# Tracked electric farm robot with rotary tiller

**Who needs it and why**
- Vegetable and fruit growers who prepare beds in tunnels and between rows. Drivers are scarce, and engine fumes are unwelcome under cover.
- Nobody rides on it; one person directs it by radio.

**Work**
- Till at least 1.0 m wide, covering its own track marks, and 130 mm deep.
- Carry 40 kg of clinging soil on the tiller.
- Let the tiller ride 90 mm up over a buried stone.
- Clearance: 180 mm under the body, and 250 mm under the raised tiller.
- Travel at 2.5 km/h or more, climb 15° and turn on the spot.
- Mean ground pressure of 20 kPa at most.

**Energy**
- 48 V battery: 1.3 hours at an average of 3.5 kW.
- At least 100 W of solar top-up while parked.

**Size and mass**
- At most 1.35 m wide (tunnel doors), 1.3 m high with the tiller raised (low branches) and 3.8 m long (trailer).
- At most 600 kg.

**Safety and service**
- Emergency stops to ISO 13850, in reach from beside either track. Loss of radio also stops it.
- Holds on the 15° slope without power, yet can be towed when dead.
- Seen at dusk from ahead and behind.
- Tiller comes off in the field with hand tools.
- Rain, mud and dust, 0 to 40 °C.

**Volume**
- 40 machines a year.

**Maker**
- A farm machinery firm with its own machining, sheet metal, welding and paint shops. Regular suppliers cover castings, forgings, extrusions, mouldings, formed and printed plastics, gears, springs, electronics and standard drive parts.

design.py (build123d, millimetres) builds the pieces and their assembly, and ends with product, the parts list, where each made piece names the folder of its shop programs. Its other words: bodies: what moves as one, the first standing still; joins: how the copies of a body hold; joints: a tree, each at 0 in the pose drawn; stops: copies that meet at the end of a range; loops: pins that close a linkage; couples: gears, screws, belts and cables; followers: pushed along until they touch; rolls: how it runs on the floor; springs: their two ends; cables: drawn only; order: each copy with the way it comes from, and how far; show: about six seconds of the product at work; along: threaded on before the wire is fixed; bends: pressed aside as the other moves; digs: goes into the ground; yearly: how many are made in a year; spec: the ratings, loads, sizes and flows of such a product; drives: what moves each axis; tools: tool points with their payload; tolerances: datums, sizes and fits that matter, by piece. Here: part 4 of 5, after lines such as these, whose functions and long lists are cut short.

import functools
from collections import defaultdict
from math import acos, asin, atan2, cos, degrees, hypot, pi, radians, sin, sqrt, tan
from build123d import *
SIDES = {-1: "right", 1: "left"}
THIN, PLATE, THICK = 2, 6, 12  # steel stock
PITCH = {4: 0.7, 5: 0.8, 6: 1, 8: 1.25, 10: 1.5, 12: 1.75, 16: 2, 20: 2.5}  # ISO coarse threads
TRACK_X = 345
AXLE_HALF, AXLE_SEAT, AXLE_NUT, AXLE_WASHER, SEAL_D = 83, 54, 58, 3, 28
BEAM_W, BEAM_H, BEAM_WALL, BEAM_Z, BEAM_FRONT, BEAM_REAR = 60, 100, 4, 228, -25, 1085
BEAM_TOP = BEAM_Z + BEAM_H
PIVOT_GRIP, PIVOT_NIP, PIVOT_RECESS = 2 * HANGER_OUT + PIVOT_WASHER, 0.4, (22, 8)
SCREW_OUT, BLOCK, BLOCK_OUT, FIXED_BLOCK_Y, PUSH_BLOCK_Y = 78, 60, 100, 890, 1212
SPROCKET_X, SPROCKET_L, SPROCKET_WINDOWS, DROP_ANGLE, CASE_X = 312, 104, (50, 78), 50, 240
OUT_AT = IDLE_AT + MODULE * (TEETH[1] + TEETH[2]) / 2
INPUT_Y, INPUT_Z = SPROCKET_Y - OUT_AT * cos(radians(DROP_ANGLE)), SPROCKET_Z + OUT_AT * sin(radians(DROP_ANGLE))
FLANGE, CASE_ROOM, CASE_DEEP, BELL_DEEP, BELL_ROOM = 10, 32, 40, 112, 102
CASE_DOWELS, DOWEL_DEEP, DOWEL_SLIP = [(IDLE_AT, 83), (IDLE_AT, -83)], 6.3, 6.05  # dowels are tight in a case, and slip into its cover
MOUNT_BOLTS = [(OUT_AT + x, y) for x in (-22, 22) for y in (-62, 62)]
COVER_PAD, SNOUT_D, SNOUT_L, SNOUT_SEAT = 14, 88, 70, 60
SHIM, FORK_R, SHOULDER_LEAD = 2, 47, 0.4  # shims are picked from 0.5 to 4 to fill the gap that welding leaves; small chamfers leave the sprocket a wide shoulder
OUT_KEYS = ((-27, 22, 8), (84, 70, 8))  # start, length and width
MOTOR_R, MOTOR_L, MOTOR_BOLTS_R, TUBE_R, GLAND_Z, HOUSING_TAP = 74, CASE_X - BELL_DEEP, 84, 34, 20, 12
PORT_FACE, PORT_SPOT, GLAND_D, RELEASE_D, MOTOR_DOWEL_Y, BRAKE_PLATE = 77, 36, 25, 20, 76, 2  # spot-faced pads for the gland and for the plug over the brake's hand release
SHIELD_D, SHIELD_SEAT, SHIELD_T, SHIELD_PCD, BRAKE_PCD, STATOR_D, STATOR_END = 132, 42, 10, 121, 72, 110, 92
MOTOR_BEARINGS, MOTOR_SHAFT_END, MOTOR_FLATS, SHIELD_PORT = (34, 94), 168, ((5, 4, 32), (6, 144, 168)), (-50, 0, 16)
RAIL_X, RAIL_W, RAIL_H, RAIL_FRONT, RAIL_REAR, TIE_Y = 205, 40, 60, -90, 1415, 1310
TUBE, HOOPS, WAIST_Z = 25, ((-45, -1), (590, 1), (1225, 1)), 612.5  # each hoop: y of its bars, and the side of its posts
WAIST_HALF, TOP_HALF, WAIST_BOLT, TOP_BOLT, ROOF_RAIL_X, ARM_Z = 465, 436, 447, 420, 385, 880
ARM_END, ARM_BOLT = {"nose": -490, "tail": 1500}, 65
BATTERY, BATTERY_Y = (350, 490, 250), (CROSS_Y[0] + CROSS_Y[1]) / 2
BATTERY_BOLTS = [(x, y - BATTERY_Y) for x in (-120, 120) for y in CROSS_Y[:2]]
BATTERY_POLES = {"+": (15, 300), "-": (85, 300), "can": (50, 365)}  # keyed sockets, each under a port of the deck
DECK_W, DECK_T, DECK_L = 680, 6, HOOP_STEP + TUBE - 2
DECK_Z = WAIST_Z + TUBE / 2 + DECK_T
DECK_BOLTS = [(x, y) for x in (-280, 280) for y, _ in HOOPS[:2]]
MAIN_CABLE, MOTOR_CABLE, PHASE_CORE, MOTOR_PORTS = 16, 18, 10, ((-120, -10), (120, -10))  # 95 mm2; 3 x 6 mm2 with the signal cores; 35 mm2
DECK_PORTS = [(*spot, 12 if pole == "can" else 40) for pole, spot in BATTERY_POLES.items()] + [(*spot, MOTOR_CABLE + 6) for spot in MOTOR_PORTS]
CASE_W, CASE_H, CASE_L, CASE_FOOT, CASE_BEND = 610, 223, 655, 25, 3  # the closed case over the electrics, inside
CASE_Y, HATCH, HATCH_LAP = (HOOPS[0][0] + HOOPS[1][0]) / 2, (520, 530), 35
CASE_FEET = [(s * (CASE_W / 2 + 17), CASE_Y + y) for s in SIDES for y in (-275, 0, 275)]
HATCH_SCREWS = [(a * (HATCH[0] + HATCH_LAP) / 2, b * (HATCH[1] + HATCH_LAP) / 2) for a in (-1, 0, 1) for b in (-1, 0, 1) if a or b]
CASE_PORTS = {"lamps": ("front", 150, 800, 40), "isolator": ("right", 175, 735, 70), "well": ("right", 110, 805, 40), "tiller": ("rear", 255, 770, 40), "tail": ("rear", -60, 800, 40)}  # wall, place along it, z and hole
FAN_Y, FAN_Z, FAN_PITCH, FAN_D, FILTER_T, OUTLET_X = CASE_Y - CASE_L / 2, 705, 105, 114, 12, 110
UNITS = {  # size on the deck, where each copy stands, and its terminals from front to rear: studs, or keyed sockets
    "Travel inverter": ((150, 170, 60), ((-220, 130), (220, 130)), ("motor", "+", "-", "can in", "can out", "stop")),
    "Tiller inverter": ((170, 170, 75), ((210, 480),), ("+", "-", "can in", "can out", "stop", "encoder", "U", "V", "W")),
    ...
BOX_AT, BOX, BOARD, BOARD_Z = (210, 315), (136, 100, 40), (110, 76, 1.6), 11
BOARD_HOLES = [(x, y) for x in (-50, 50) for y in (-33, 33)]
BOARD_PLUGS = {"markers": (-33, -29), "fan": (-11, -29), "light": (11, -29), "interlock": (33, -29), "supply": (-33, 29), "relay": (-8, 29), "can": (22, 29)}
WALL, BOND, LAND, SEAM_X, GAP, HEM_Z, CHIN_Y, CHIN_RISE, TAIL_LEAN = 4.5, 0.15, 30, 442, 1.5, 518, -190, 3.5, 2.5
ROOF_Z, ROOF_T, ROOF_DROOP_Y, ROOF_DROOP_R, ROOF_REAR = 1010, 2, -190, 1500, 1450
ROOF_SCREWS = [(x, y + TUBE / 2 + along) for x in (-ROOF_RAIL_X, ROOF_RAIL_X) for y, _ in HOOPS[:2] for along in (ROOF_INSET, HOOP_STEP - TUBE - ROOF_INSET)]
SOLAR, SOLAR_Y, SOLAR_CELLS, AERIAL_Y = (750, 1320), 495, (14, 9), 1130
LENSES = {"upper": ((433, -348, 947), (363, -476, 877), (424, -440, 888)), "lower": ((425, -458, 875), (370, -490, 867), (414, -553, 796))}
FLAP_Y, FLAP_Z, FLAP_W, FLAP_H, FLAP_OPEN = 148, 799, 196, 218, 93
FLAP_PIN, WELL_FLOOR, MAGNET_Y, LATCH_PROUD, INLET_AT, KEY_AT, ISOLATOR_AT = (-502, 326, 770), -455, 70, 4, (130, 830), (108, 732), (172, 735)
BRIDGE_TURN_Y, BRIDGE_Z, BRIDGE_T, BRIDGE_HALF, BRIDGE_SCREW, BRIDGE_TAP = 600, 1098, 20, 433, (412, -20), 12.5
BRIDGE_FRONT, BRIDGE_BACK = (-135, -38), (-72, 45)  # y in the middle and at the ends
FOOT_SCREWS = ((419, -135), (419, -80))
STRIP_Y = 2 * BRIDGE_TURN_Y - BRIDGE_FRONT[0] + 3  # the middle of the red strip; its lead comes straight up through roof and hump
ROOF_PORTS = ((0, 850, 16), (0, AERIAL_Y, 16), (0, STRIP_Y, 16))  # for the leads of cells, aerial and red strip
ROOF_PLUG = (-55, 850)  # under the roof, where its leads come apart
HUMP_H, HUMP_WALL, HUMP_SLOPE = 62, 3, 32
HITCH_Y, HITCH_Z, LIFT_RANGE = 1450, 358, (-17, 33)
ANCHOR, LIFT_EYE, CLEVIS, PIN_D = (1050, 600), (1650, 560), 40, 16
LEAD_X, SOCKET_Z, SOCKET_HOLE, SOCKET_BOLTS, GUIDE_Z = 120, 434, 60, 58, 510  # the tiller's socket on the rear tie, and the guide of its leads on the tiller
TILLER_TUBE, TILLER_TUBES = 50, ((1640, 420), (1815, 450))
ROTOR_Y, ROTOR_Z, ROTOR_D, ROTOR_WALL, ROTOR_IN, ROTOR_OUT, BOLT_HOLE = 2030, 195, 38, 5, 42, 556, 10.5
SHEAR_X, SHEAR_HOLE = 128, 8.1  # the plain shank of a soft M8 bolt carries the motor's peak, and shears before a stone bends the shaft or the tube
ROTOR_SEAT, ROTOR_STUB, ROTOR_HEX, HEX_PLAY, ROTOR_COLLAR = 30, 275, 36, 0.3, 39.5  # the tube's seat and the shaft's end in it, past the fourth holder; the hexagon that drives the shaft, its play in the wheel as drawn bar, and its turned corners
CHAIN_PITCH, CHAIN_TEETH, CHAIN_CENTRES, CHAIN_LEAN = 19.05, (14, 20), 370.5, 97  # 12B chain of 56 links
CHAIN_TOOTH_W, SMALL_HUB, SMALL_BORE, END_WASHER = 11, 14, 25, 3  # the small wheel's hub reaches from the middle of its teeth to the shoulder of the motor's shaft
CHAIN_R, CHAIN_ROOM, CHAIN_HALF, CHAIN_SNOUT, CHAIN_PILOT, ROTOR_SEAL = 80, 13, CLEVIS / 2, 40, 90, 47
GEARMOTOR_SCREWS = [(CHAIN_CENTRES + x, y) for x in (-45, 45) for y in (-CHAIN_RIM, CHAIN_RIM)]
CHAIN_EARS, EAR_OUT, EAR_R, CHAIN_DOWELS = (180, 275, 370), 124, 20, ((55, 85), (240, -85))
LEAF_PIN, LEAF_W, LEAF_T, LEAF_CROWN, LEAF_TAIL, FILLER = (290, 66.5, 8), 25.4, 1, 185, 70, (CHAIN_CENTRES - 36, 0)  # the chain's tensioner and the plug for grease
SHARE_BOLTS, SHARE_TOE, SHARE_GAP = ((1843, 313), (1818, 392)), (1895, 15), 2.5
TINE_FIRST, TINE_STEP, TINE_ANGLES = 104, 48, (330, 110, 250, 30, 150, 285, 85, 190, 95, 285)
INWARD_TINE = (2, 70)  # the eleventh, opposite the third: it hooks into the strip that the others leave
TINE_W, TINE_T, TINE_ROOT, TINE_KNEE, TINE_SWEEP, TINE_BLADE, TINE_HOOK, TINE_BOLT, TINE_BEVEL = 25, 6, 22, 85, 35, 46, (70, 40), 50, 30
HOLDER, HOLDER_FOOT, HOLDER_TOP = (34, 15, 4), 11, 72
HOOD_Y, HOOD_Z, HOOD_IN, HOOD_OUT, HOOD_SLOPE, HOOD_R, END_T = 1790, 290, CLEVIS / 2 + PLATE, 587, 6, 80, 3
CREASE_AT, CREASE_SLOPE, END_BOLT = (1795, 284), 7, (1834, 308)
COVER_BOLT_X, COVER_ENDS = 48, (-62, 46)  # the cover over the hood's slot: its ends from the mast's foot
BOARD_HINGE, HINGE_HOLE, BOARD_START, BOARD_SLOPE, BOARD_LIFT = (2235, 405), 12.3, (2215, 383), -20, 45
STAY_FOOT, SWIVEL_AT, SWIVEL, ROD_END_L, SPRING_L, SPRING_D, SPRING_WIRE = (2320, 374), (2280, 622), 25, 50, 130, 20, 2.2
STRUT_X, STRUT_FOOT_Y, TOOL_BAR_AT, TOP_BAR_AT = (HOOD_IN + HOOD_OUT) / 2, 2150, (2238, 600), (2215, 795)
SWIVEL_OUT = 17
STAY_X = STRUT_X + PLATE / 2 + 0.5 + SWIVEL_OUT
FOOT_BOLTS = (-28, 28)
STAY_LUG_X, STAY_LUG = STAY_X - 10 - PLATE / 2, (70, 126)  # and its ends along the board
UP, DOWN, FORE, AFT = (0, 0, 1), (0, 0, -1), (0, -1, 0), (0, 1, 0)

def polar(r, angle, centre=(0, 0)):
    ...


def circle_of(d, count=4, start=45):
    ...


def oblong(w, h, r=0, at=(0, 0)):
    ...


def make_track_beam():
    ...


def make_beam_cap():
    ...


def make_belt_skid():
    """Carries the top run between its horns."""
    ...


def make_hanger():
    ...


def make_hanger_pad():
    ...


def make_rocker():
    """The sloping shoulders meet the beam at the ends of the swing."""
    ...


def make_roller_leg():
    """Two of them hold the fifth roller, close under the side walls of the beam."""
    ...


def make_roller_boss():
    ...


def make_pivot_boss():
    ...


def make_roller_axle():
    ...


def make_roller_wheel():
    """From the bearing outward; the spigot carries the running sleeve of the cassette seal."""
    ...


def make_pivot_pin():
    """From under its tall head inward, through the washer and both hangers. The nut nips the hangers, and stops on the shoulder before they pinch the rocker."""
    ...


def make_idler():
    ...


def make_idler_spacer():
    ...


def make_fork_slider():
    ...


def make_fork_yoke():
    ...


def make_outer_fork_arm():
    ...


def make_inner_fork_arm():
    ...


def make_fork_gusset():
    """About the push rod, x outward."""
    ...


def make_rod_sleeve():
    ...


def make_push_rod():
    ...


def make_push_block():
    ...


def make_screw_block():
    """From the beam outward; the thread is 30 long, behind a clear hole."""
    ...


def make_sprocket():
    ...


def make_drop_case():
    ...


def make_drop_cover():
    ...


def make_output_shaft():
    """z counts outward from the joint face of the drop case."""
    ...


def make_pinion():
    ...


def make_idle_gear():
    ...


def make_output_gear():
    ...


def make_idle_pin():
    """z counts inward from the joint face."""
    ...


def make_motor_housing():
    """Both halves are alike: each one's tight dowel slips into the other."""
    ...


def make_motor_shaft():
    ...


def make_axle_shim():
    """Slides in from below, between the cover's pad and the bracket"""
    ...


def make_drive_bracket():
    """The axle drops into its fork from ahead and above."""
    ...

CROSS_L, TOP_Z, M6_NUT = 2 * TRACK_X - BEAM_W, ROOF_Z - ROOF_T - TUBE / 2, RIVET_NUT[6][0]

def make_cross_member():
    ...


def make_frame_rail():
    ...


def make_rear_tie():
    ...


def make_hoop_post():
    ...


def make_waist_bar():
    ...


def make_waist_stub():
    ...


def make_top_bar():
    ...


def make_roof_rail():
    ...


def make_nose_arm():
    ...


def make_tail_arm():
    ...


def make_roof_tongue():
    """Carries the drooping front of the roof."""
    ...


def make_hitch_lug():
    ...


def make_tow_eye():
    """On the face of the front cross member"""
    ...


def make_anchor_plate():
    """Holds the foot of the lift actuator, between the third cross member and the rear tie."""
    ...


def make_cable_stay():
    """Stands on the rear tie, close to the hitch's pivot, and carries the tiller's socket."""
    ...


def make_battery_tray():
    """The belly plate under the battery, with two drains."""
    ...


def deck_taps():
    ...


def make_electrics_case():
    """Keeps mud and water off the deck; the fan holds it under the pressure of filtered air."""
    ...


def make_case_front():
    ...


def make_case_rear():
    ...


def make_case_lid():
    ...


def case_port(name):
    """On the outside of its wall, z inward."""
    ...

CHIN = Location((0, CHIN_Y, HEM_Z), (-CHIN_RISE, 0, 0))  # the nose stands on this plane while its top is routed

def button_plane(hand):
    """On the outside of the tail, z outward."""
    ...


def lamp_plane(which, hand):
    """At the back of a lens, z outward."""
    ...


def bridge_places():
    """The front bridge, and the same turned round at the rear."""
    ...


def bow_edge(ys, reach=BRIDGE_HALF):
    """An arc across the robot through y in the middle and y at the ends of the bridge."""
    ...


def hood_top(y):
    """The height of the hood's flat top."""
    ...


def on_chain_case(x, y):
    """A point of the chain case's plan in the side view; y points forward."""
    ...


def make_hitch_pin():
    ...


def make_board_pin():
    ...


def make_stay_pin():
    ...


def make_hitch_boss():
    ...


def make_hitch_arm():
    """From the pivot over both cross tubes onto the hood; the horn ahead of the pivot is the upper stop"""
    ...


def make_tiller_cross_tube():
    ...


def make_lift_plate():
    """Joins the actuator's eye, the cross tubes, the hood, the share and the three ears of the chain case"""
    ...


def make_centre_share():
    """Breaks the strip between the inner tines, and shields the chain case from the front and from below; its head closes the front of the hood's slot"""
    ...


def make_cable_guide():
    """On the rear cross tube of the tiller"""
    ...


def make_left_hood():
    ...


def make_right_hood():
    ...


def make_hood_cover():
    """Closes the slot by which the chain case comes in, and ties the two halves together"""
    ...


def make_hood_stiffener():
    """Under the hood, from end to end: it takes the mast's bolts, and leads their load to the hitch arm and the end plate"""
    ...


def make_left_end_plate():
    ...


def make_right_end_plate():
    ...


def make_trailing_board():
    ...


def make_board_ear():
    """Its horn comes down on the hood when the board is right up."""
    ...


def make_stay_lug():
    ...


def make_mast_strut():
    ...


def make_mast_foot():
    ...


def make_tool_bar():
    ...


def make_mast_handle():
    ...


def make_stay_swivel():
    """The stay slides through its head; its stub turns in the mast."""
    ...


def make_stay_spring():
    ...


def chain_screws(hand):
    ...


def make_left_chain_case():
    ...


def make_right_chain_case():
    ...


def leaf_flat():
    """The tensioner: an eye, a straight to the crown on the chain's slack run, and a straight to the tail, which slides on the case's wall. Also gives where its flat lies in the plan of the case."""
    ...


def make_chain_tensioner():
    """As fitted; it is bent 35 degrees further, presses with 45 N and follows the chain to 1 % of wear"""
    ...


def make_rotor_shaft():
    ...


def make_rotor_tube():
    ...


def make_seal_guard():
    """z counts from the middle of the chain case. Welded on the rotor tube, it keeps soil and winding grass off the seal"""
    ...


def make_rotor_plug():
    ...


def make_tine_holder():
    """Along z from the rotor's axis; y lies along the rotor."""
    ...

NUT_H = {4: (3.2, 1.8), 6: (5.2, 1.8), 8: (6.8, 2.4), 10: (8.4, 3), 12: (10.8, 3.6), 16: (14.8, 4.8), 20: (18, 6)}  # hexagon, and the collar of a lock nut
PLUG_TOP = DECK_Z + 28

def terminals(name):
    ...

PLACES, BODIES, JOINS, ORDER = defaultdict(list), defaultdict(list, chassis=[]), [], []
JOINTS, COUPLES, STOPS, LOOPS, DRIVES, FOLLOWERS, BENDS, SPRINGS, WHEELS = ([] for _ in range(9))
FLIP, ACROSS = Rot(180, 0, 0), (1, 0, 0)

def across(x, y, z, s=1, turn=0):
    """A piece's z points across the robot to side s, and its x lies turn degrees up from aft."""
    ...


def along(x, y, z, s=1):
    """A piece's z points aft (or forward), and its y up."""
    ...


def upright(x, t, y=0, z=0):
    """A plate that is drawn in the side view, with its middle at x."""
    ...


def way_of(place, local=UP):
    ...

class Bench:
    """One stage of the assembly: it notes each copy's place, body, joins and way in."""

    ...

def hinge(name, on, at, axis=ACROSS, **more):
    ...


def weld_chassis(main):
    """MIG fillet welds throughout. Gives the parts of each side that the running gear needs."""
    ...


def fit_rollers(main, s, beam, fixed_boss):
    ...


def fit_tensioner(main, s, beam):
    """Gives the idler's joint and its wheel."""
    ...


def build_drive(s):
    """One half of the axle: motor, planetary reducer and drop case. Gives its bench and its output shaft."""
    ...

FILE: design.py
def fit_running_gear(main, parts):
    rollers = {s: fit_rollers(main, s, *parts[s]) for s in SIDES}
    axle, outputs = Bench("chassis"), {}
    for s in SIDES:
        bench, outputs[s] = build_drive(s)
        axle.take(f"{SIDES[s]} drive", bench, (s, 0, 0), 60)
    axle.bolted("Cap screw M8x30", "Lock nut M8", [across(FLANGE, INPUT_Y, INPUT_Z, 1, -DROP_ANGLE) * Pos(*spot) for spot in circle_of(2 * MOTOR_BOLTS_R)], 2 * FLANGE)
    main.take("front axle", axle, (0, *polar(-1, -DROP_ANGLE)), 150)
    for s in SIDES:
        cover, name = across(s * CASE_X, INPUT_Y, INPUT_Z, s, -DROP_ANGLE), f"{SIDES[s]} sprocket"
        out = cover * Pos(OUT_AT, 0, 0)
        main.fit("Axle shim", out * Pos(0, 0, COVER_PAD), way_of(out, ACROSS), 130)
        for spot in MOUNT_BOLTS:
            seat = cover * Pos(*spot, COVER_PAD + SHIM + THICK)
            main.fit("Washer M10", seat, travel=30)
            main.fit("Hex bolt M10x30", seat * Pos(0, 0, 2), travel=35)
        main.fit("Key 8x7x70", out * Pos(15, 0, OUT_KEYS[1][0]), way_of(out, ACROSS), 20, name, press=outputs[s])
        sprocket = main.fit("Sprocket", out * Pos(0, 0, SPROCKET_X - CASE_X), travel=115, body=name)
        main.fit("Sprocket washer", out * Pos(0, 0, SPROCKET_X + SPROCKET_L - CASE_X), body=name)
        main.fit("Hex bolt M12x30", out * Pos(0, 0, SPROCKET_X + SPROCKET_L - CASE_X + 4), body=name)
        joint, idler = fit_tensioner(main, s, parts[s][0])
        belt = main.fit("Rubber track belt", Pos(s * TRACK_X, 0, 0), "wound")
        COUPLES.extend({"follows": follower, "drive": name, "between": [wheel, sprocket], "belt": belt} for follower, wheel in [(joint, idler), *((roller, pair[s > 0]) for roller, pair in rollers[s].items())])
        BENDS.extend([belt, wheel] for pair in list(rollers[s].values())[:4] for wheel in pair)
        WHEELS.append([name, sprocket])


def fit_electrics(main):
    main.fit("Battery tray", Plane((BATTERY[0] / 2 + 6, BATTERY_Y, BEAM_TOP + 45), x_dir=AFT, z_dir=(-1, 0, 0)).location, UP, 700)
    battery = main.fit("Battery", Pos(0, BATTERY_Y, BEAM_TOP + THIN), travel=700)
    for x, y in BATTERY_BOLTS:
        main.fit("Hex bolt M10x25", Pos(x, BATTERY_Y + y, BEAM_TOP + THIN + 5), travel=40)
    deck = main.fit("Deck", Pos(0, 0, DECK_Z - DECK_T), ACROSS, 800)
    for spot in DECK_BOLTS:
        main.fit("Cap screw M6x20", Pos(*spot, DECK_Z), travel=30)
    for x, y, d in DECK_PORTS:
        main.fit(f"Grommet {d}", Pos(x, y, DECK_Z - DECK_T), snap=deck)
    for pole in "+-":
        main.fit("Battery plug", Pos(*BATTERY_POLES[pole]), travel=90, press=battery)
    for name, (_, spots, _) in UNITS.items():
        for spot in spots:
            main.fit(name, Pos(*spot, DECK_Z))
    box = Pos(*BOX_AT, DECK_Z)
    case = main.fit("Controller box", box)
    for end in ("Front", "Rear"):
        main.fit(end + " lead seal", box, glue=case)
    for spot in deck_taps()[:-len(CASE_FEET)]:
        main.fit("Cap screw M5x10", Pos(*spot, DECK_Z + 4), travel=20)
    main.fit("Controller board", box * Pos(0, 0, BOARD_Z))
    for spot in BOARD_HOLES:
        main.fit("Tapping screw", box * Pos(*spot, BOARD_Z + BOARD[2]))
    main.fit("Controller lid", box * Pos(0, 0, BOX[2]))
    for spot in oblong(BOX[0] - 12, BOX[1] - 12):
        main.fit("Tapping screw", box * Pos(*spot[:2], BOX[2] + 3))
    fit_electrics_case(main)


def fit_electrics_case(main):
    """TIG welded. The air comes in at the front, and leaves behind the tiller's inverter."""
    bench, top = Bench("chassis"), Pos(0, CASE_Y, DECK_Z + CASE_H + THIN)
    walls = {"right": bench.fit("Electrics case", Pos(CASE_W / 2 + THIN + CASE_BEND + CASE_FOOT, CASE_Y, DECK_Z) * Rot(0, 0, 90))}
    for end, y, way in (("front", FAN_Y + THIN, FORE), ("rear", FAN_Y + CASE_L, AFT)):
        walls[end] = bench.fit("Case " + end, along(0, y, 0, -1), way, weld=walls["right"])
    for spot in HATCH_SCREWS:
        bench.fit("Rivet nut M6", top * Pos(*spot), travel=30, crimp=walls["right"])
    main.take("electrics case", bench, UP, 85, [(800, 0, 0)])
    for spot in CASE_FEET:
        main.fit("Cap screw M5x10", Pos(*spot, DECK_Z + THIN), travel=20)
    for name, (side, *_, d) in CASE_PORTS.items():
        main.fit(f"Wall grommet {d}", case_port(name), way_of(case_port(name), DOWN), 30, snap=walls[side])
    inlet, outlet, corners_of_fan = along(0, FAN_Y, FAN_Z, -1), along(OUTLET_X, FAN_Y + CASE_L, FAN_Z), oblong(FAN_PITCH, FAN_PITCH)
    main.fit("Cooling fan", inlet * Pos(0, 0, -THIN - 25), AFT, 20, onward=[(0, 0, 70), (0, 60, 0), (0, 0, 300)])
    main.fit("Air filter", inlet)
    main.fit("Air duct", inlet * Pos(0, 0, FILTER_T))
    main.bolted("Cap screw M4x50", "Lock nut M4", [inlet * Pos(*spot[:2], FILTER_T + 4) for spot in corners_of_fan], 4 + FILTER_T + THIN + 25, nut_way=[(0, 0, 85), (0, 100, 0), (0, 0, 300)])
    main.fit("Air filter", outlet)
    main.bolted("Cap screw M4x20", "Lock nut M4", [outlet * Pos(*spot[:2], FILTER_T) for spot in corners_of_fan], FILTER_T + THIN, nut_way=[(0, 0, 85), (0, -100, 0), (0, 0, 300)])
    main.fit("Case lid", top, travel=200)
    for spot in HATCH_SCREWS:
        main.fit("Cap screw M6x12", top * Pos(*spot, THIN), travel=30)


def build_rotor(s, shaft_place):
    """A tube with eleven holders and their tines, hooked outward and inward by turns; the first one reaches in to the share, and the last one stands opposite the third."""
    bench, start = Bench("tiller rotor"), (shaft_place if s > 0 else shaft_place * FLIP) * Pos(0, 0, ROTOR_IN)
    tube = bench.fit("Rotor tube", start)
    bench.fit("Rotor plug", start * Pos(0, 0, ROTOR_OUT - ROTOR_IN), weld=tube)
    bench.fit("Seal guard", start * Pos(0, 0, -ROTOR_IN), (-s, 0, 0), weld=tube)
    seats = [Plane((s * (TINE_FIRST + k * TINE_STEP), ROTOR_Y, ROTOR_Z), x_dir=(0, *polar(1, angle + 90 + 90 * (1 + s))), z_dir=(0, *polar(1, angle + 90 * (1 + s)))).location for k, angle in [*enumerate(TINE_ANGLES), INWARD_TINE]]
    for seat in seats:
        bench.fit("Tine holder", seat, weld=tube)
    for k, seat in enumerate(seats):
        bench.fit(SIDES[-s if k % 2 or k in (0, len(TINE_ANGLES)) else s].capitalize() + " tine", seat * Pos(0, TINE_T / 2, 0) * Rot(90, 0, 0), way_of(seat))
    bench.bolted("Hex bolt M10x30", "Lock nut M10", [seat * Pos(0, 0, TINE_BOLT) * Rot(-90 * s, 0, 0) * Pos(0, 0, HOLDER[1] / 2) for seat in seats], HOLDER[1])
    return bench


def build_rotor_drive():
    """The chain case with its gear motor and both rotors."""
    left, right = (across(0, ROTOR_Y, ROTOR_Z, s, CHAIN_LEAN) for s in (1, -1))
    top, bench = left * Pos(CHAIN_CENTRES, 0, 0), Bench("lift")
    rotor, motor = hinge("tiller rotor", "lift", left.position), hinge("tiller motor", "lift", top.position)
    case = bench.fit("Left chain case", left)
    stator = bench.fit("Tiller gear motor", top * Pos(0, 0, CHAIN_HALF))
    output = bench.fit("Tiller motor shaft", top * Pos(0, 0, CHAIN_HALF), body=motor, together=True)
    for spot in GEARMOTOR_SCREWS:
        bench.fit("Cap screw M8x30", left * Pos(*spot, CHAIN_HALF + 12))
    shaft_bench, over_stub = Bench(rotor), ROTOR_STUB + 20
    shaft = shaft_bench.fit("Rotor shaft", left)
    large = shaft_bench.fit("Large chain wheel", left, travel=over_stub)
    rings = [shaft_bench.bearing("Rotor bearing", side * Pos(0, 0, CHAIN_ROOM), shaft, rotor, seat, "lift", over_stub)[1] for side, seat in ((left, case), (right, []))]
    # The endless chain is laid round both wheels on the bench, and they go in together
    # The small wheel slides onto its key by hand, so that no press force goes through the gear motor's bearings
    small, face = shaft_bench.fit("Small chain wheel", top, way_of(right), body=motor), top * FLIP * Pos(0, 0, CHAIN_TOOTH_W / 2)
    chain = shaft_bench.fit("Roller chain", left, "wound", body="lift")
    bench.take("rotor shaft", shaft_bench, way_of(right), over_stub)
    bench.fit("Shaft end washer", face, body=motor)
    bench.fit("Hex bolt M10x20", face * Pos(0, 0, END_WASHER), body=motor)
    bench.fit("Dowel 8x32", left * Pos(*LEAF_PIN[:2], 16) * FLIP)
    bench.fit("Chain tensioner", left * leaf_flat()[3], way_of(right))
    for spot in CHAIN_DOWELS:
        bench.fit("Dowel 6x12", left * Pos(*spot, 6) * FLIP)
    lid = bench.fit("Right chain case", right, travel=over_stub, press=rings[1])
    for spot in chain_screws(-1):
        bench.fit("Cap screw M8x35", right * Pos(*spot, CHAIN_HALF))
    bench.fit("Screw plug", right * Pos(*FILLER, CHAIN_HALF))
    for side, seat in ((left, case), (right, lid)):
        bench.fit("Rotor seal", side * Pos(0, 0, CHAIN_SNOUT - 10.2), travel=over_stub, press=seat)
    for s in SIDES:
        bench.take(f"{SIDES[s]} rotor", build_rotor(s, left), (s, 0, 0), over_stub)
    bench.bolted("Shear bolt", "Lock nut M8", [left * Pos(0, ROTOR_D / 2, s * SHEAR_X) * Rot(-90, 0, 0) for s in SIDES], ROTOR_D, rotor)
    COUPLES.append({"follows": motor, "drive": rotor, "between": [small, large], "belt": chain})
    # 4 kW at 3000 rpm through 7 to 1 and 20 to 14; the chain is rated 5.2 kW at 430 rpm, with 22 MPa in its joints
    DRIVES.append({"joint": rotor, "by": [stator, output], "rated": 118, "peak": 240, "speed": 1800, "brake": True})
    return bench


def mast_foot(s):
    return Pos(s * STRUT_X, STRUT_FOOT_Y, hood_top(STRUT_FOOT_Y)) * Rot(HOOD_SLOPE, 0, 0)


def fit_board(tiller, hoods):
    """The mast, and the trailing board with its two sprung stays."""
    mast, board = Bench("lift"), Bench("trailing board")
    feet = [mast_foot(s) for s in SIDES]
    plates = [mast.fit("Mast foot", foot) for foot in feet]
    struts = [mast.fit("Mast strut", upright(s * STRUT_X, PLATE), UP, weld=foot) for s, foot in zip(SIDES, plates)]
    mast.fit("Tool bar", across(PLATE / 2 - STRUT_X, *TOOL_BAR_AT, 1, -25), AFT, 100, weld=struts)
    mast.fit("Mast handle", across(0, *TOP_BAR_AT), travel=680, weld=struts)
    tiller.take("mast", mast, UP, 60)
    tiller.bolted("Hex bolt M8x25", "Lock nut M8", [foot * Pos(x, 0, PLATE) for foot in feet for x in FOOT_BOLTS], 2 * PLATE + THIN)
    middle = mast_foot(0)
    tiller.fit("Hood cover", middle, way_of(middle, AFT), 130)
    tiller.bolted("Hex bolt M8x25", "Lock nut M8", [middle * Pos(s * COVER_BOLT_X, 0, END_T) for s in SIDES], END_T + THIN + PLATE)
    sheet = board.fit("Trailing board", Pos(0, *BOARD_START) * Rot(BOARD_SLOPE, 0, 0))
    ears = [board.fit("Board ear", upright(s * (HOOD_OUT - 1 - PLATE / 2), PLATE), UP, weld=sheet) for s in SIDES]
    for s in SIDES:
        board.fit("Stay lug", upright(s * STAY_LUG_X, PLATE), UP, weld=sheet)
    tiller.take("trailing board", board, AFT, 200)
    hinge("trailing board", "lift", (0, *BOARD_HINGE), range=(0, BOARD_LIFT), holds_by="load")
    STOPS.append({"joint": "trailing board", "at": BOARD_LIFT, "between": [ears[0], hoods[0]]})
    run = SWIVEL_AT[0] - STAY_FOOT[0], SWIVEL_AT[1] - STAY_FOOT[1]
    seat, lean = hypot(*run) - SWIVEL / 2, degrees(atan2(run[1], run[0]))
    for s in SIDES:
        tiller.pinned("Board pin", "Clip 9", across(s * (HOOD_OUT + END_T), *BOARD_HINGE, s))
        swivel, stay, head = f"{SIDES[s]} swivel", f"{SIDES[s]} stay", across(s * (STAY_X - SWIVEL_OUT), *SWIVEL_AT, s, lean)
        foot = Plane((s * STAY_X, *STAY_FOOT), x_dir=ACROSS, z_dir=(0, *run)).location
        bench = Bench(stay)
        bench.fit("Stay rod", foot * Pos(0, 0, seat + SWIVEL + 14))
        bench.fit("Stay nut", foot * Pos(0, 0, seat - SPRING_L) * FLIP, travel=100)
        bench.fit("Stay wing nut", foot * Pos(0, 0, seat - SPRING_L - NUT_H[12][0]) * FLIP, travel=100)
        bench.fit("Stay nut", foot * Pos(0, 0, ROD_END_L + NUT_H[12][0]) * FLIP)
        bench.fit("Stay rod end", foot, way_of(foot, DOWN))
        spring = bench.fit("Stay spring", foot * Pos(0, 0, seat - SPRING_L), travel=190)
        block_copy = bench.fit("Stay swivel", head, way_of(foot), body=swivel)
        ring = bench.fit("Stay eye nut", foot * Pos(0, 0, seat + SWIVEL))
        tiller.take(stay, bench, (s, 0, 0), 40)
        tiller.fit("Clip 9", head * Pos(0, 0, -PLATE - 1) * FLIP, way_of(head, (-1, 0, 0)), 20, swivel, snap=block_copy)
        tiller.pinned("Stay pin", "Clip 9", across(s * (STAY_X + 8), *STAY_FOOT, s), "trailing board")
        hinge(swivel, "lift", head.position, range=(-10, 10))
        JOINTS.append({"name": stay, "type": "slide", "on": swivel, "moves": stay, "at": (s * STAY_X, *SWIVEL_AT), "axis": way_of(foot), "range": (0, 70)})
        LOOPS.append({"between": [stay, "trailing board"], "at": tuple(foot.position), "axis": ACROSS})
        SPRINGS.append({"copy": spring, "from": [stay, tuple((foot * Pos(0, 0, seat - SPRING_L)).position)], "to": [swivel, tuple((foot * Pos(0, 0, seat)).position)]})
    STOPS.append({"joint": "trailing board", "at": 0, "between": [ring, block_copy]})


def fit_tiller(main):
    tiller = Bench(hinge("lift", "chassis", (0, HITCH_Y, HITCH_Z), range=LIFT_RANGE))
    tubes = [tiller.fit("Tiller cross tube", across(PLATE / 2 - RAIL_X, *spot), UP) for spot in TILLER_TUBES]
    hoods, bosses = [], []
    for s in SIDES:
        out = (s, 0, 0)
        cheek = tiller.fit("Lift plate", upright(s * (CLEVIS + PLATE) / 2, PLATE), out, 200, weld=tubes)
        arm = tiller.fit("Hitch arm", upright(s * RAIL_X, PLATE), out, weld=tubes)
        bosses.append(tiller.fit("Hitch boss", across(s * RAIL_X + 1 - CLEVIS / 2, HITCH_Y, HITCH_Z), out, weld=arm))
        hoods.append(tiller.fit(SIDES[s].capitalize() + " hood", Pos(s * STRUT_X, HOOD_Y, HOOD_Z), DOWN, weld=[arm, cheek]))
        stiffener = tiller.fit("Hood stiffener", mast_foot(s) * Pos(0, 0, -THIN - PLATE) * Rot(0, 0, 90 - 90 * s), DOWN, weld=hoods[-1])
        crease = Plane((s * HOOD_OUT + END_T * (s > 0), *CREASE_AT), x_dir=(0, *polar(1, CREASE_SLOPE)), z_dir=(-1, 0, 0))
        tiller.fit(SIDES[s].capitalize() + " end plate", crease.location, out, weld=[hoods[-1], stiffener])
    guide = along(LEAD_X, TILLER_TUBES[1][0] - PLATE / 2, 0)
    eyelet = tiller.fit("Cable guide", guide, UP, weld=tubes[1])
    tiller.fit("Grommet 40", guide * Pos(0, GUIDE_Z, 0), snap=eyelet)
    for s, boss in zip(SIDES, bosses):
        tiller.fit("Hitch bush", across(s * RAIL_X + 1 - CLEVIS / 2, HITCH_Y, HITCH_Z), press=boss)
    tiller.bolted("Button screw M8x16", "Lock nut M8", [across(s * (HOOD_OUT + END_T), *END_BOLT, s) for s in SIDES], END_T)  # where a side shield can be fitted
    tiller.take("rotor drive", build_rotor_drive(), AFT, 600)
    tiller.fit("Centre share", upright(0, CLEVIS), FORE, 110, onward=[(0, 0, -450)])
    # Three M16 bolts over 190 hold the case by friction against a stone at an outer tine
    for x, way in zip(CHAIN_EARS, ([(0, -45, -60), (0, 0, -320)], [(0, 0, 400)], ())):
        tiller.bolted("Hex bolt M16x75", "Axle nut", [across(-CLEVIS / 2 - PLATE, *on_chain_case(x, EAR_OUT), -1)], CLEVIS + 2 * PLATE, bolt_way=way, nut_way=way)
    tiller.bolted("Hex bolt M12x70", "Lock nut M12", [across(-CLEVIS / 2 - PLATE, *spot, -1) for spot in SHARE_BOLTS], CLEVIS + 2 * PLATE)
    fit_board(tiller, hoods)
    face = along(LEAD_X, TIE_Y + PLATE / 2, SOCKET_Z)
    main.fit("Implement socket", face)
    main.bolted("Cap screw M6x20", "Lock nut M6", [face * Pos(*spot[:2], 4) for spot in oblong(SOCKET_BOLTS, SOCKET_BOLTS)], 4 + PLATE)
    main.take("tiller", tiller, AFT, 120)
    for s in SIDES:
        main.pinned("Hitch pin", "Clip 12", across(s * (RAIL_X - CLEVIS / 2 - PLATE), HITCH_Y, HITCH_Z, -s))
    main.fit("Implement plug", face, travel=35, onward=[(0, 0, -200)])
    line = Plane((0, *ANCHOR), x_dir=ACROSS, z_dir=(0, LIFT_EYE[0] - ANCHOR[0], LIFT_EYE[1] - ANCHOR[1])).location
    case = main.fit("Lift actuator", line, UP, 250, hinge("lift actuator", "chassis", line.position, range=(-15, 15)), onward=[(0, 400, 0), (0, 0, 400)])
    ram = main.fit("Lift actuator rod", line, body="lift rod", together=True)
    for spot, body in ((ANCHOR, "chassis"), (LIFT_EYE, "lift")):
        main.pinned("Hitch pin", "Clip 12", across(CLEVIS / 2 + PLATE, *spot), body)
    JOINTS.append({"name": "lift rod", "type": "slide", "on": "lift actuator", "moves": "lift rod", "at": (0, *LIFT_EYE), "axis": way_of(line), "range": (-145, 62)})
    LOOPS.append({"between": ["lift rod", "lift"], "at": (0, *LIFT_EYE), "axis": ACROSS})
    # 6 kN at 33 mm a second on a lever of 174 mm or more; its screw locks itself
    DRIVES.append({"joint": "lift", "by": [case, ram], "rated": 1040, "peak": 1040, "speed": 8, "brake": True})


def fit_flap(bench, flank):
    x, y, z = FLAP_PIN
    flap = hinge("charge flap", "chassis", FLAP_PIN, DOWN, range=(0, FLAP_OPEN), holds_by=["Flap magnet-1", "Push latch-1"])
    arm = bench.fit("Flap arm", way=ACROSS, body=flap)
    bench.fit("Flap magnet", across(x - 8, MAGNET_Y, z, -1), ACROSS, body=flap, glue=arm)
    holder = Bench("chassis")
    well = holder.fit("Charge well")
    holder.fit("Push latch", across(x - 8, MAGNET_Y, z), (-1, 0, 0), 70, glue=well)
    holder.fit("Key switch", across(WELL_FLOOR, *KEY_AT, -1), travel=80)
    holder.fit("Button nut", across(WELL_FLOOR + 4, *KEY_AT))
    holder.fit("Charge inlet", across(WELL_FLOOR, *INLET_AT, -1))
    holder.fit("Inlet nut", across(WELL_FLOOR + 4, *INLET_AT))
    holder.fit("Service isolator", across(WELL_FLOOR, *ISOLATOR_AT, -1), ACROSS)
    holder.fit("Inlet nut", across(WELL_FLOOR, *ISOLATOR_AT, -1), travel=90)
    bench.take("charge well", holder, ACROSS, 150)
    JOINS.append([well, flank, "glue"])
    STOPS.append({"joint": flap, "at": FLAP_OPEN, "between": [arm, flank]})
    bench.fit("Flap pin", Pos(x, y, z - 30), travel=62, glue=well)
    bench.fit("Charge flap", way=(-1, 0, 0), body=flap, glue=arm)


def fit_shell(main):
    for s in SIDES:
        bench, inward = Bench("chassis"), (-s, 0, 0)
        flank = bench.fit(SIDES[s].capitalize() + " flank")
        for y, side in HOOPS:
            bench.fit("Flank rib", along(0, y + side * (TUBE + THICK) / 2 + s * THICK / 2, 0, -s), inward, 130, glue=flank)
        if s < 0:
            fit_flap(bench, flank)
        main.take(SIDES[s] + " flank", bench, (s, 0, 0), 160)
        for y, side in HOOPS:
            for x, z in ((WAIST_BOLT, WAIST_Z), (TOP_BOLT, TOP_Z)):
                seat, onward = along(s * x, y + side * (TUBE / 2 + THICK), z, side), [(0, 0, 900 - z), (s * (335 - x), 0, 0), (0, 0, 200)]
                main.fit("Washer M6", seat, travel=20, onward=onward)
                main.fit("Cap screw M6x25", seat * Pos(0, 0, 1.6), travel=35, onward=onward)
    for end, way in (("nose", -1), ("tail", 1)):
        bench, inward = Bench("chassis"), (0, -way, 0)
        panel = bench.fit(end.capitalize())
        for s, side in SIDES.items():
            bench.fit(f"{side.capitalize()} {end} block", way=inward, glue=panel)
            if end == "tail":
                bench.fit("Emergency stop button", button_plane(s).location)
                bench.fit("Button nut", button_plane(s).location * Pos(0, 0, -WALL - 0.2) * FLIP)
                continue
            bench.fit(side.capitalize() + " grille", way=inward, glue=panel)
            for which in LENSES:
                back = lamp_plane(which, s).location
                glass = bench.fit(f"{side.capitalize()} {which} lens", way=way_of(CHIN, DOWN), travel=18, glue=panel)
                bench.fit("Marker lamp", back * Pos(0, 0, 8) * FLIP, travel=12, glue=glass)
        if end == "nose":
            bench.fit("Air plenum", way=inward, glue=bench.fit("Middle grille", way=inward, glue=panel))
        main.take(end, bench, (0, way, 0), 130, [(0, 0, 600)])
        for s in SIDES:
            seat = Pos(s * RAIL_X, ARM_END[end] - way * ARM_BOLT, ARM_Z + 20)
            main.fit("Washer M6", seat, travel=200)
            main.fit("Cap screw M6x20", seat * Pos(0, 0, 1.6), travel=200)
    top = Bench("chassis")
    roof = top.fit("Roof")
    top.fit("Solar laminate", Pos(0, SOLAR_Y, ROOF_Z), glue=roof)
    top.fit("Aerial", Pos(0, AERIAL_Y, ROOF_Z), glue=roof)
    top.fit("Roof connector", Pos(*ROOF_PLUG, ROOF_Z - ROOF_T) * FLIP, glue=roof)
    hump = top.fit("Roof hump", Pos(0, 0, ROOF_Z + BOND), glue=roof)
    top.fit("Hump grommet 12", Pos(0, STRIP_Y, ROOF_Z + BOND + HUMP_H - HUMP_WALL), snap=hump)
    for end, place in zip(("front", "rear"), bridge_places()):
        bridge = Bench("chassis")
        bar = bridge.fit("Bridge bar", place * Pos(0, 0, BRIDGE_Z))
        for s, side in SIDES.items():
            leg = bridge.fit(side.capitalize() + " bridge leg", place, DOWN)
            seat = place * Pos(s * BRIDGE_SCREW[0], BRIDGE_SCREW[1], BRIDGE_Z - 8) * FLIP
            bridge.fit("Washer M6", seat, travel=105)
            bridge.fit("Cap screw M6x20", seat * Pos(0, 0, 1.6), travel=105)
            for x, y in FOOT_SCREWS:
                bridge.fit("Insert M6", place * Pos(s * x, y, ROOF_Z) * FLIP, press=leg)
        bridge.fit("Light strip" if end == "front" else "Rear light strip", place * Pos(0, 0, BRIDGE_Z), way_of(place, FORE), glue=bar)
        top.take(end + " bridge", bridge, UP, 60)
        for s in SIDES:
            for x, y in FOOT_SCREWS:
                top.fit("Cap screw M6x12", place * Pos(s * x, y, ROOF_Z - ROOF_T) * FLIP)
    main.take("roof", top, UP, 60)
    for spot in ROOF_SCREWS:
        main.fit("Button screw M6x16", Pos(*spot, ROOF_Z))


def assemble():
    main = Bench("chassis")
    fit_running_gear(main, weld_chassis(main))
    fit_electrics(main)
    fit_tiller(main)
    fit_shell(main)
    ORDER.extend(main.steps)


def copies(piece, shape):
    return [place * shape for place in PLACES[piece]]


def route(d, finish, *points):
    """Points are (place, direction), on the chassis unless a body comes first."""
    return {"d": d, "finish": finish + " rubber", "through": [[point[0] if len(point) > 2 else "chassis", tuple(point[-2]), tuple(point[-1])] for point in points]}


def terminal(name, label, copy=0):
    (_, _, h), spots, _ = UNITS[name]
    return Vector(spots[copy][0], spots[copy][1] + terminals(name)[label], DECK_Z + h)


def rise(start, toward, z):
    """Up from a terminal, and over toward a point at height z."""
    way = Vector(toward[0] - start.X, toward[1] - start.Y, 0)
    bend = min(way.length / 2, z - start.Z)
    return [(start, UP), (Vector(start.X, start.Y, z) + way.normalized() * bend, way.normalized())]


def back(points):
    return [(*point[:-1], -Vector(point[-1])) for point in points[::-1]]


def arch(a, b, z):
    """Over the deck from one terminal to another."""
    first, second = rise(a, tuple(b), z), back(rise(b, tuple(a), z))
    return first + second[(first[1][0] - second[0][0]).length < 10:]


def from_board(plug):
    """Up from a plug of the controller and out under its lid."""
    x, y = BOARD_PLUGS[plug]
    way = Vector(0, 1 if y > 0 else -1, 0)
    foot = Vector(BOX_AT[0] + x, BOX_AT[1] + y, DECK_Z + BOARD_Z + BOARD[2])
    out = Vector(foot.X, foot.Y, DECK_Z + BOX[2] - 8) + way * 20
    return [(foot, UP), (out, way)], out + way * 18 + Vector(0, 0, 18)


def board_lead(plug, toward, z):
    start, knee = from_board(plug)
    return start + rise(knee, tuple(toward), z)


def through_wall(port, dx=0, dy=0):
    """Out of the case by one of its grommets, a little off the middle."""
    place = case_port(port)
    return [((place * Pos(dx, dy, z)).position, way_of(place, DOWN)) for z in (14, -12)]

def harness():
    poles = {name: Vector(*spot, DECK_Z + 2 if name == "can" else PLUG_TOP) for name, spot in BATTERY_POLES.items()}
    over, cables = DECK_Z + 125, []

    def link(d, finish, a, b, z):
        cables.append(route(d, finish, *arch(a, b, z)))

    def leave(start, port, dx, dy, z=0):
        """From a terminal on the deck to the outside of the case."""
        way_out = through_wall(port, dx, dy)
        return rise(start, tuple(way_out[0][0]), z or way_out[0][0].Z) + way_out

    def board_link(plug, d, end, z):
        cables.append(route(d, "grey", *board_lead(plug, end, z), *back(rise(end, tuple(from_board(plug)[1]), z))))

    def twin(*points):
        for finish, aside in (("red", Vector(-0.9, -0.6, 0)), ("black", Vector(0.9, 0.6, 0))):
            cables.append(route(1.6, finish, *[(Vector(place) + aside, way) for place, way in points]))

    link(MAIN_CABLE, "red", poles["+"], terminal("Main fuse", "+"), over - 25)
    link(MAIN_CABLE, "black", poles["-"], terminal("Minus bus bar", "-"), over - 25)
    cables.append(route(5, "grey", ((*BATTERY_POLES["can"], BEAM_TOP + THIN + BATTERY[2] + 14), UP), *arch(poles["can"], terminal("Travel inverter", "can out"), over + 45)))
    for start, dx in ((terminal("Main fuse", "+ out"), 14), (terminal("Main contactor", "+"), -14)):
        cables.append(route(MAIN_CABLE, "red", *leave(start, "isolator", dx, 0, over), ((WELL_FLOOR + 72, ISOLATOR_AT[0] + dx, ISOLATOR_AT[1]), (-1, 0, 0))))
    link(MAIN_CABLE, "red", terminal("Main contactor", "+ out"), terminal("Plus bus bar", "+"), over)
    loads = {"right": ("Travel inverter", 0, 7), "left": ("Travel inverter", 1, 7), "tiller": ("Tiller inverter", 0, PHASE_CORE), "lift": ("Lift driver", 0, 4), "solar": ("Solar charger", 0, 4), "converter": ("DC converter", 0, 4)}
    for k, (branch, (unit, copy, d)) in enumerate(loads.items()):
        link(d, "red", terminal("Auxiliary fuse box" if branch in ("converter", "solar") else "Plus bus bar", "+ " + branch), terminal(unit, "+", copy), over + 6 * k)
        link(d, "black", terminal("Minus bus bar", "- " + branch), terminal(unit, "-", copy), over + 6 * k + 10)
    link(7, "red", terminal("Main contactor", "+"), terminal("Auxiliary fuse box", "+"), over - 15)
    link(7, "red", terminal("Charge relay", "+ out"), terminal("Auxiliary fuse box", "+ charge"), over - 30)
    for k, (branch, (unit, copy, _)) in enumerate(list(loads.items())[:3]):
        link(4, "yellow", terminal("Safety relay", branch + " stop"), terminal(unit, "stop", copy), over + 68 + 5 * k)
    link(4, "yellow", terminal("Safety relay", "radio"), terminal("Radio receiver", "stop"), over)
    bus = [("Radio receiver", 0), ("Lift driver", 0), ("Tiller inverter", 0), ("Travel inverter", 1), ("Travel inverter", 0)]
    board_link("can", 5, terminal("Radio receiver", "can in"), over)
    for (a, copy_a), (b, copy_b) in zip(bus, bus[1:]):
        link(5, "grey", terminal(a, "can out", copy_a), terminal(b, "can in", copy_b), over + 45)
    board_link("supply", 5, terminal("DC converter", "controller"), over + 52)
    board_link("relay", 5, terminal("Safety relay", "controller"), over + 58)
    link(5, "grey", terminal("DC converter", "relay"), terminal("Safety relay", "supply"), over)
    link(4, "grey", terminal("Safety relay", "coil"), terminal("Main contactor", "coil"), over + 63)

    for k, s in enumerate(SIDES):
        motor = across(0, INPUT_Y, INPUT_Z, s, -DROP_ANGLE)
        at, inward, port = lambda x, y, z: (motor * Pos(x, y, z)).position, way_of(motor, ACROSS), Vector(*MOTOR_PORTS[k], DECK_Z + 6)
        mouth, tip = at(9 - PORT_FACE, 0, GLAND_Z), at(-PORT_FACE - 29, 0, GLAND_Z)
        loop = tip + Vector(0, *polar(60, 90 - DROP_ANGLE))
        cables.append(route(MOTOR_CABLE, "orange", *arch(terminal("Travel inverter", "motor", k), port, over), (port + Vector(0, 0, -18), DOWN), (port + Vector(0, -60, -78), FORE), ((s * 70, -230, 605), (-s * 0.35, -1, 0.5)),
                            (loop + Vector(0, 0, 60), FORE), (loop + Vector(0, -60, 0), DOWN), (tip, inward), (mouth, inward)))
        for dx, dy in circle_of(5.4, 3, 0):
            cables.append(route(4.5, "black", (at(9 - PORT_FACE, dy, GLAND_Z - dx), inward), (at(SHIELD_PORT[0] + dx, dy, SHIELD_SEAT - 5), way_of(motor)), (at(SHIELD_PORT[0] + 2 + dx, dy, 46), way_of(motor))))
        cables.append(route(2, "black", (mouth, inward), (at(-42, 0, 18), inward)))
        cables.append(route(2, "black", (mouth, inward), (at(-54, 0, 13), way_of(motor, DOWN)), (at(-44, 0, 4), inward), (at(-22, 0, 4), inward)))
        button, relay = button_plane(s), terminal("Safety relay", SIDES[s] + " button")
        cables.append(route(5, "yellow", *leave(relay, "tail", s * 10, 0), ((s * 300, 1000, 820), AFT), ((s * 330, 1270, 830), AFT), (button.origin - button.z_dir * 90, button.z_dir), (button.origin - button.z_dir * 48, button.z_dir)))

    # The tiller's leads end at the socket; from its plug they dip past the hitch's pivot, under the tail's hem
    top, face = across(CHAIN_HALF, ROTOR_Y, ROTOR_Z, 1, CHAIN_LEAN) * Pos(CHAIN_CENTRES + 80, 0, 140), TIE_Y + PLATE / 2
    for label, dx, dz, y in (("W", -6, -4, -8), ("V", 6, -4, 24), ("U", 0, 6.5, 8), ("encoder", -10, 6.5, -24)):
        d, finish, x, end = *((6, "grey") if label == "encoder" else (PHASE_CORE, "orange")), LEAD_X + dx, (top * Pos(0, y, 0)).position
        (front, front_z), (rear, _) = TILLER_TUBES
        cables.append(route(d, finish, (terminal("Tiller inverter", label), UP), through_wall("tiller", dx, dz)[1], ((190 + dx, 920, 600 + dz), (-0.35, 1, -0.9)), ((x, face - 110, SOCKET_Z + dz), AFT), ((x, face - 30, SOCKET_Z + dz), AFT)))
        cables.append(route(d, finish, ((x, face + 70, SOCKET_Z + dz), AFT), ((x, face + 90, SOCKET_Z + dz), AFT), ("lift", (x, HITCH_Y + 65, HITCH_Z + 35 + dz), AFT), ("lift", (x, front, front_z + 45 + dz), (0, 1, 0.2)),
                            ("lift", (x, rear - 20, GUIDE_Z + dz), AFT), ("lift", (x, rear + 12, GUIDE_Z + dz), AFT), ("lift", (x - 45, rear + 75, GUIDE_Z + 85 + dz), (-0.3, 0.5, 1)), ("lift", end - Vector(45, 0, 0), ACROSS), ("lift", end, ACROSS)))
    ram = Plane((0, *ANCHOR), x_dir=ACROSS, z_dir=(0, LIFT_EYE[0] - ANCHOR[0], LIFT_EYE[1] - ANCHOR[1])).location
    cables.append(route(8, "black", *leave(terminal("Lift driver", "motor"), "tail", 0, -8), ((-10, 880, 690), (0, 1, -0.4)), ("lift actuator", (ram * Pos(0, -75, 50)).position, way_of(ram))))

    inlet, out = lambda dy, dz: Vector(WELL_FLOOR + 40, INLET_AT[0] + dy, INLET_AT[1] + dz), (-1, 0, 0)
    for d, finish, start, dy, dz in ((7, "red", terminal("Charge relay", "+"), 7, -3), (7, "black", terminal("Minus bus bar", "- charge"), -7, -3), (3, "grey", terminal("Charge relay", "coil"), -5, 8)):
        cables.append(route(d, finish, *leave(start, "well", dy, dz), (inlet(dy, dz), out)))
    cables.append(route(3, "grey", *board_lead("interlock", inlet(0, 9), over + 60), *through_wall("well", 5, 8), (inlet(5, 8), out)))
    cables.append(route(4, "grey", *leave(terminal("DC converter", "key"), "well", 0, -11), ((-355, KEY_AT[0], 762), (-0.3, 0, -1)), ((WELL_FLOOR + 48, *KEY_AT), out)))
    twin(*board_lead("fan", (40, 0), over + 50), ((40, FAN_Y + 15, FAN_Z + 85), (0, -0.3, -1)), ((40, FAN_Y + 15, FAN_Z + 60), DOWN))
    for s in SIDES:
        for k, which in enumerate(LENSES):
            lamp, way_out = lamp_plane(which, s), through_wall("lamps", 4 * s, 4 * k)
            twin(*board_lead("markers", tuple(way_out[0][0]), way_out[0][0].Z), *way_out, ((s * 60 + 60, -150, 870 + 4 * k), (s * 0.3, -1, 1)), ((s * 240, -270, 918 + 4 * k), (s * 0.6, -1, 0)),
                 (lamp.origin - lamp.z_dir * 45, lamp.z_dir), (lamp.origin - lamp.z_dir * 6, lamp.z_dir))

    def to_roof(dx):
        """A slack loop, so that the roof can be raised and unplugged."""
        return [((-60 + dx, 1000, 780), AFT), ((-62 + dx, 1080, 850), UP), ((-65 + dx, 1000, 915), FORE), ((ROOF_PLUG[0] + dx, ROOF_PLUG[1], ROOF_Z - ROOF_T - 24), UP)]

    (x, y), level = BRIDGE_SCREW, ROOF_Z - ROOF_T - 14
    strip, way_out = bow_edge(BRIDGE_FRONT, 372)[2], through_wall("tail", 0, 2)
    twin(*board_lead("light", (80, 250), over + 40), ((40, 320, over + 42), AFT), *way_out, *to_roof(0))
    twin(((ROOF_PLUG[0], ROOF_PLUG[1] - 20, level), FORE), ((100, 620, 965), (0.5, -1, 0)), ((x - 60, y + 60, 935), (1, -1, 0)), ((x + 2, y, 970), UP), ((x + 2, y, BRIDGE_Z - 32), UP), ((x - 8, y, BRIDGE_Z - 22), out),
         ((x - 24, y, BRIDGE_Z - 22), out), ((strip[0], y - 20, BRIDGE_Z - 10), FORE), ((strip[0], strip[1] - 3, BRIDGE_Z + 3), UP))
    # The red strip shares the white one's two poles
    twin(((ROOF_PLUG[0], ROOF_PLUG[1] + 20, level), AFT), ((ROOF_PLUG[0], 1150, 955), AFT), ((0, STRIP_Y, 985), UP), ((0, STRIP_Y, BRIDGE_Z + 3), UP))
    for d, start, dx, (x, y, _) in ((6, terminal("Solar charger", "cells"), -6, ROOF_PORTS[0]), (5, terminal("Radio receiver", "aerial"), 6, ROOF_PORTS[1])):
        cables.append(route(d, "black", *leave(start, "tail", dx, 9), *to_roof(2 * dx)))
        cables.append(route(d, "black", ((ROOF_PLUG[0] + 30, ROOF_PLUG[1] + 6 + dx, level - 4), ACROSS), ((x, y, ROOF_Z - ROOF_T), UP), ((x, y, ROOF_Z), UP)))
    return cables


def made(material, finish, *names):
    return {name: {"folder": name.lower().replace(" ", "_"), "material": material, "finish": finish, **PLANNED.get(name, {})} for name in names}


def thread(male, d, start, end, pitch=None):
    return [{"male": male, "d": d, "pitch": pitch or PITCH[d], "from": (0, 0, start), "to": (0, 0, end)}]


def dowelled(spots, d):
    """Dowel holes are reamed in the set-up that bores the bearing seats."""
    return {"features": [{"at": (*spot, DOWEL_DEEP / 2), "d": d, "size": "H7", "position": 0.03} for spot in spots]}


PLANNED = {"Roller axle": {"threads": thread(True, 16, AXLE_NUT, AXLE_HALF) + thread(True, 16, -AXLE_NUT, -AXLE_HALF)},
           "Pivot pin": {"threads": thread(True, 20, -PIVOT_GRIP - 3, -PIVOT_GRIP - 30)},
           "Screw block": {"threads": [{"male": False, "d": 16, "pitch": PITCH[16], "from": (-BLOCK / 2, 0, SCREW_OUT - BEAM_W / 2), "to": (0, 0, SCREW_OUT - BEAM_W / 2)}]}}
STEEL, CASTING = "mild steel S235", "aluminium A356"
RED, YELLOW, WHITE, DARK = "#a3162b paint", "#b9b36f paint", "#f1eee8 paint", "#26272b paint"

if __name__ == "__main__":
    assemble()
    assembly = Compound(children=[
        *copies("Cross member", make_cross_member()),  # Cross member
        *copies("Drive bracket", make_drive_bracket()),  # Drive bracket
        *copies("Axle shim", make_axle_shim()),  # Axle shim
        *copies("Track beam", make_track_beam()),  # Track beam
        *copies("Beam cap", make_beam_cap()),  # Beam cap
        *copies("Belt skid", make_belt_skid()),  # Belt skid
        *copies("Hanger pad", make_hanger_pad()),  # Hanger pad
        *copies("Hanger", make_hanger()),  # Hanger
        *copies("Roller leg", make_roller_leg()),  # Roller leg
        *copies("Screw block", make_screw_block()),  # Screw block
        *copies("Frame rail", make_frame_rail()),  # Frame rail
        *copies("Rear tie", make_rear_tie()),  # Rear tie
        *copies("Anchor plate", make_anchor_plate()),  # Anchor plate
        *copies("Tow eye", make_tow_eye()),  # Tow eye
        *copies("Cable stay", make_cable_stay()),  # Cable stay
        *copies("Hitch lug", make_hitch_lug()),  # Hitch lug
        *copies("Hoop post", make_hoop_post()),  # Hoop post
        *copies("Waist bar", make_waist_bar()),  # Waist bar
        *copies("Waist stub", make_waist_stub()),  # Waist stub
        *copies("Top bar", make_top_bar()),  # Top bar
        *copies("Roof rail", make_roof_rail()),  # Roof rail
        *copies("Roof tongue", make_roof_tongue()),  # Roof tongue
        *copies("Nose arm", make_nose_arm()),  # Nose arm
        *copies("Tail arm", make_tail_arm()),  # Tail arm
        *copies("Rocker", make_rocker()),  # Rocker
        *copies("Fork slider", make_fork_slider()),  # Fork slider
        *copies("Fork yoke", make_fork_yoke()),  # Fork yoke
        *copies("Inner fork arm", make_inner_fork_arm()),  # Inner fork arm
        *copies("Outer fork arm", make_outer_fork_arm()),  # Outer fork arm
        *copies("Fork gusset", make_fork_gusset()),  # Fork gusset
        *copies("Rod sleeve", make_rod_sleeve()),  # Rod sleeve
        *copies("Push block", make_push_block()),  # Push block
        *copies("Roller boss", make_roller_boss()),  # Roller boss
        *copies("Pivot boss", make_pivot_boss()),  # Pivot boss
        *copies("Battery tray", make_battery_tray()),  # Battery tray
        *copies("Electrics case", make_electrics_case()),  # Electrics case
        *copies("Case front", make_case_front()),  # Case front
        *copies("Case rear", make_case_rear()),  # Case rear
        *copies("Case lid", make_case_lid()),  # Case lid
        *copies("Tiller cross tube", make_tiller_cross_tube()),  # Tiller cross tube
        *copies("Lift plate", make_lift_plate()),  # Lift plate
        *copies("Cable guide", make_cable_guide()),  # Cable guide
        *copies("Centre share", make_centre_share()),  # Centre share
        *copies("Hitch arm", make_hitch_arm()),  # Hitch arm
        *copies("Hitch boss", make_hitch_boss()),  # Hitch boss
        *copies("Left hood", make_left_hood()),  # Left hood
        *copies("Right hood", make_right_hood()),  # Right hood
        *copies("Hood cover", make_hood_cover()),  # Hood cover
        *copies("Left end plate", make_left_end_plate()),  # Left end plate
        *copies("Right end plate", make_right_end_plate()),  # Right end plate
        *copies("Hood stiffener", make_hood_stiffener()),  # Hood stiffener
        *copies("Rotor plug", make_rotor_plug()),  # Rotor plug
        *copies("Seal guard", make_seal_guard()),  # Seal guard
        *copies("Tine holder", make_tine_holder()),  # Tine holder
        *copies("Mast foot", make_mast_foot()),  # Mast foot
        *copies("Mast strut", make_mast_strut()),  # Mast strut
        *copies("Tool bar", make_tool_bar()),  # Tool bar
        *copies("Trailing board", make_trailing_board()),  # Trailing board
        *copies("Board ear", make_board_ear()),  # Board ear
        *copies("Stay lug", make_stay_lug()),  # Stay lug
        *copies("Rotor tube", make_rotor_tube()),  # Rotor tube
        *copies("Push rod", make_push_rod()),  # Push rod
        *copies("Mast handle", make_mast_handle()),  # Mast handle
        *copies("Stay spring", make_stay_spring()),  # Stay spring
        *copies("Chain tensioner", make_chain_tensioner()),  # Chain tensioner
        *copies("Roller axle", make_roller_axle()),  # Roller axle
        *copies("Pivot pin", make_pivot_pin()),  # Pivot pin
        *copies("Idler spacer", make_idler_spacer()),  # Idler spacer
        *copies("Hitch pin", make_hitch_pin()),  # Hitch pin
        *copies("Board pin", make_board_pin()),  # Board pin
        *copies("Stay pin", make_stay_pin()),  # Stay pin
        *copies("Stay swivel", make_stay_swivel()),  # Stay swivel
        *copies("Output shaft", make_output_shaft()),  # Output shaft
        *copies("Idle pin", make_idle_pin()),  # Idle pin
        *copies("Motor shaft", make_motor_shaft()),  # Motor shaft
        *copies("Rotor shaft", make_rotor_shaft()),  # Rotor shaft
        *copies("Pinion", make_pinion()),  # Pinion
        *copies("Idle gear", make_idle_gear()),  # Idle gear
        *copies("Output gear", make_output_gear()),  # Output gear
        *copies("Roller wheel", make_roller_wheel()),  # Roller wheel
        *copies("Idler", make_idler()),  # Idler
        *copies("Sprocket", make_sprocket()),  # Sprocket
        *copies("Drop case", make_drop_case()),  # Drop case
        *copies("Drop cover", make_drop_cover()),  # Drop cover
        *copies("Motor housing", make_motor_housing()),  # Motor housing
        *copies("Left chain case", make_left_chain_case()),  # Left chain case
        *copies("Right chain case", make_right_chain_case()),  # Right chain case
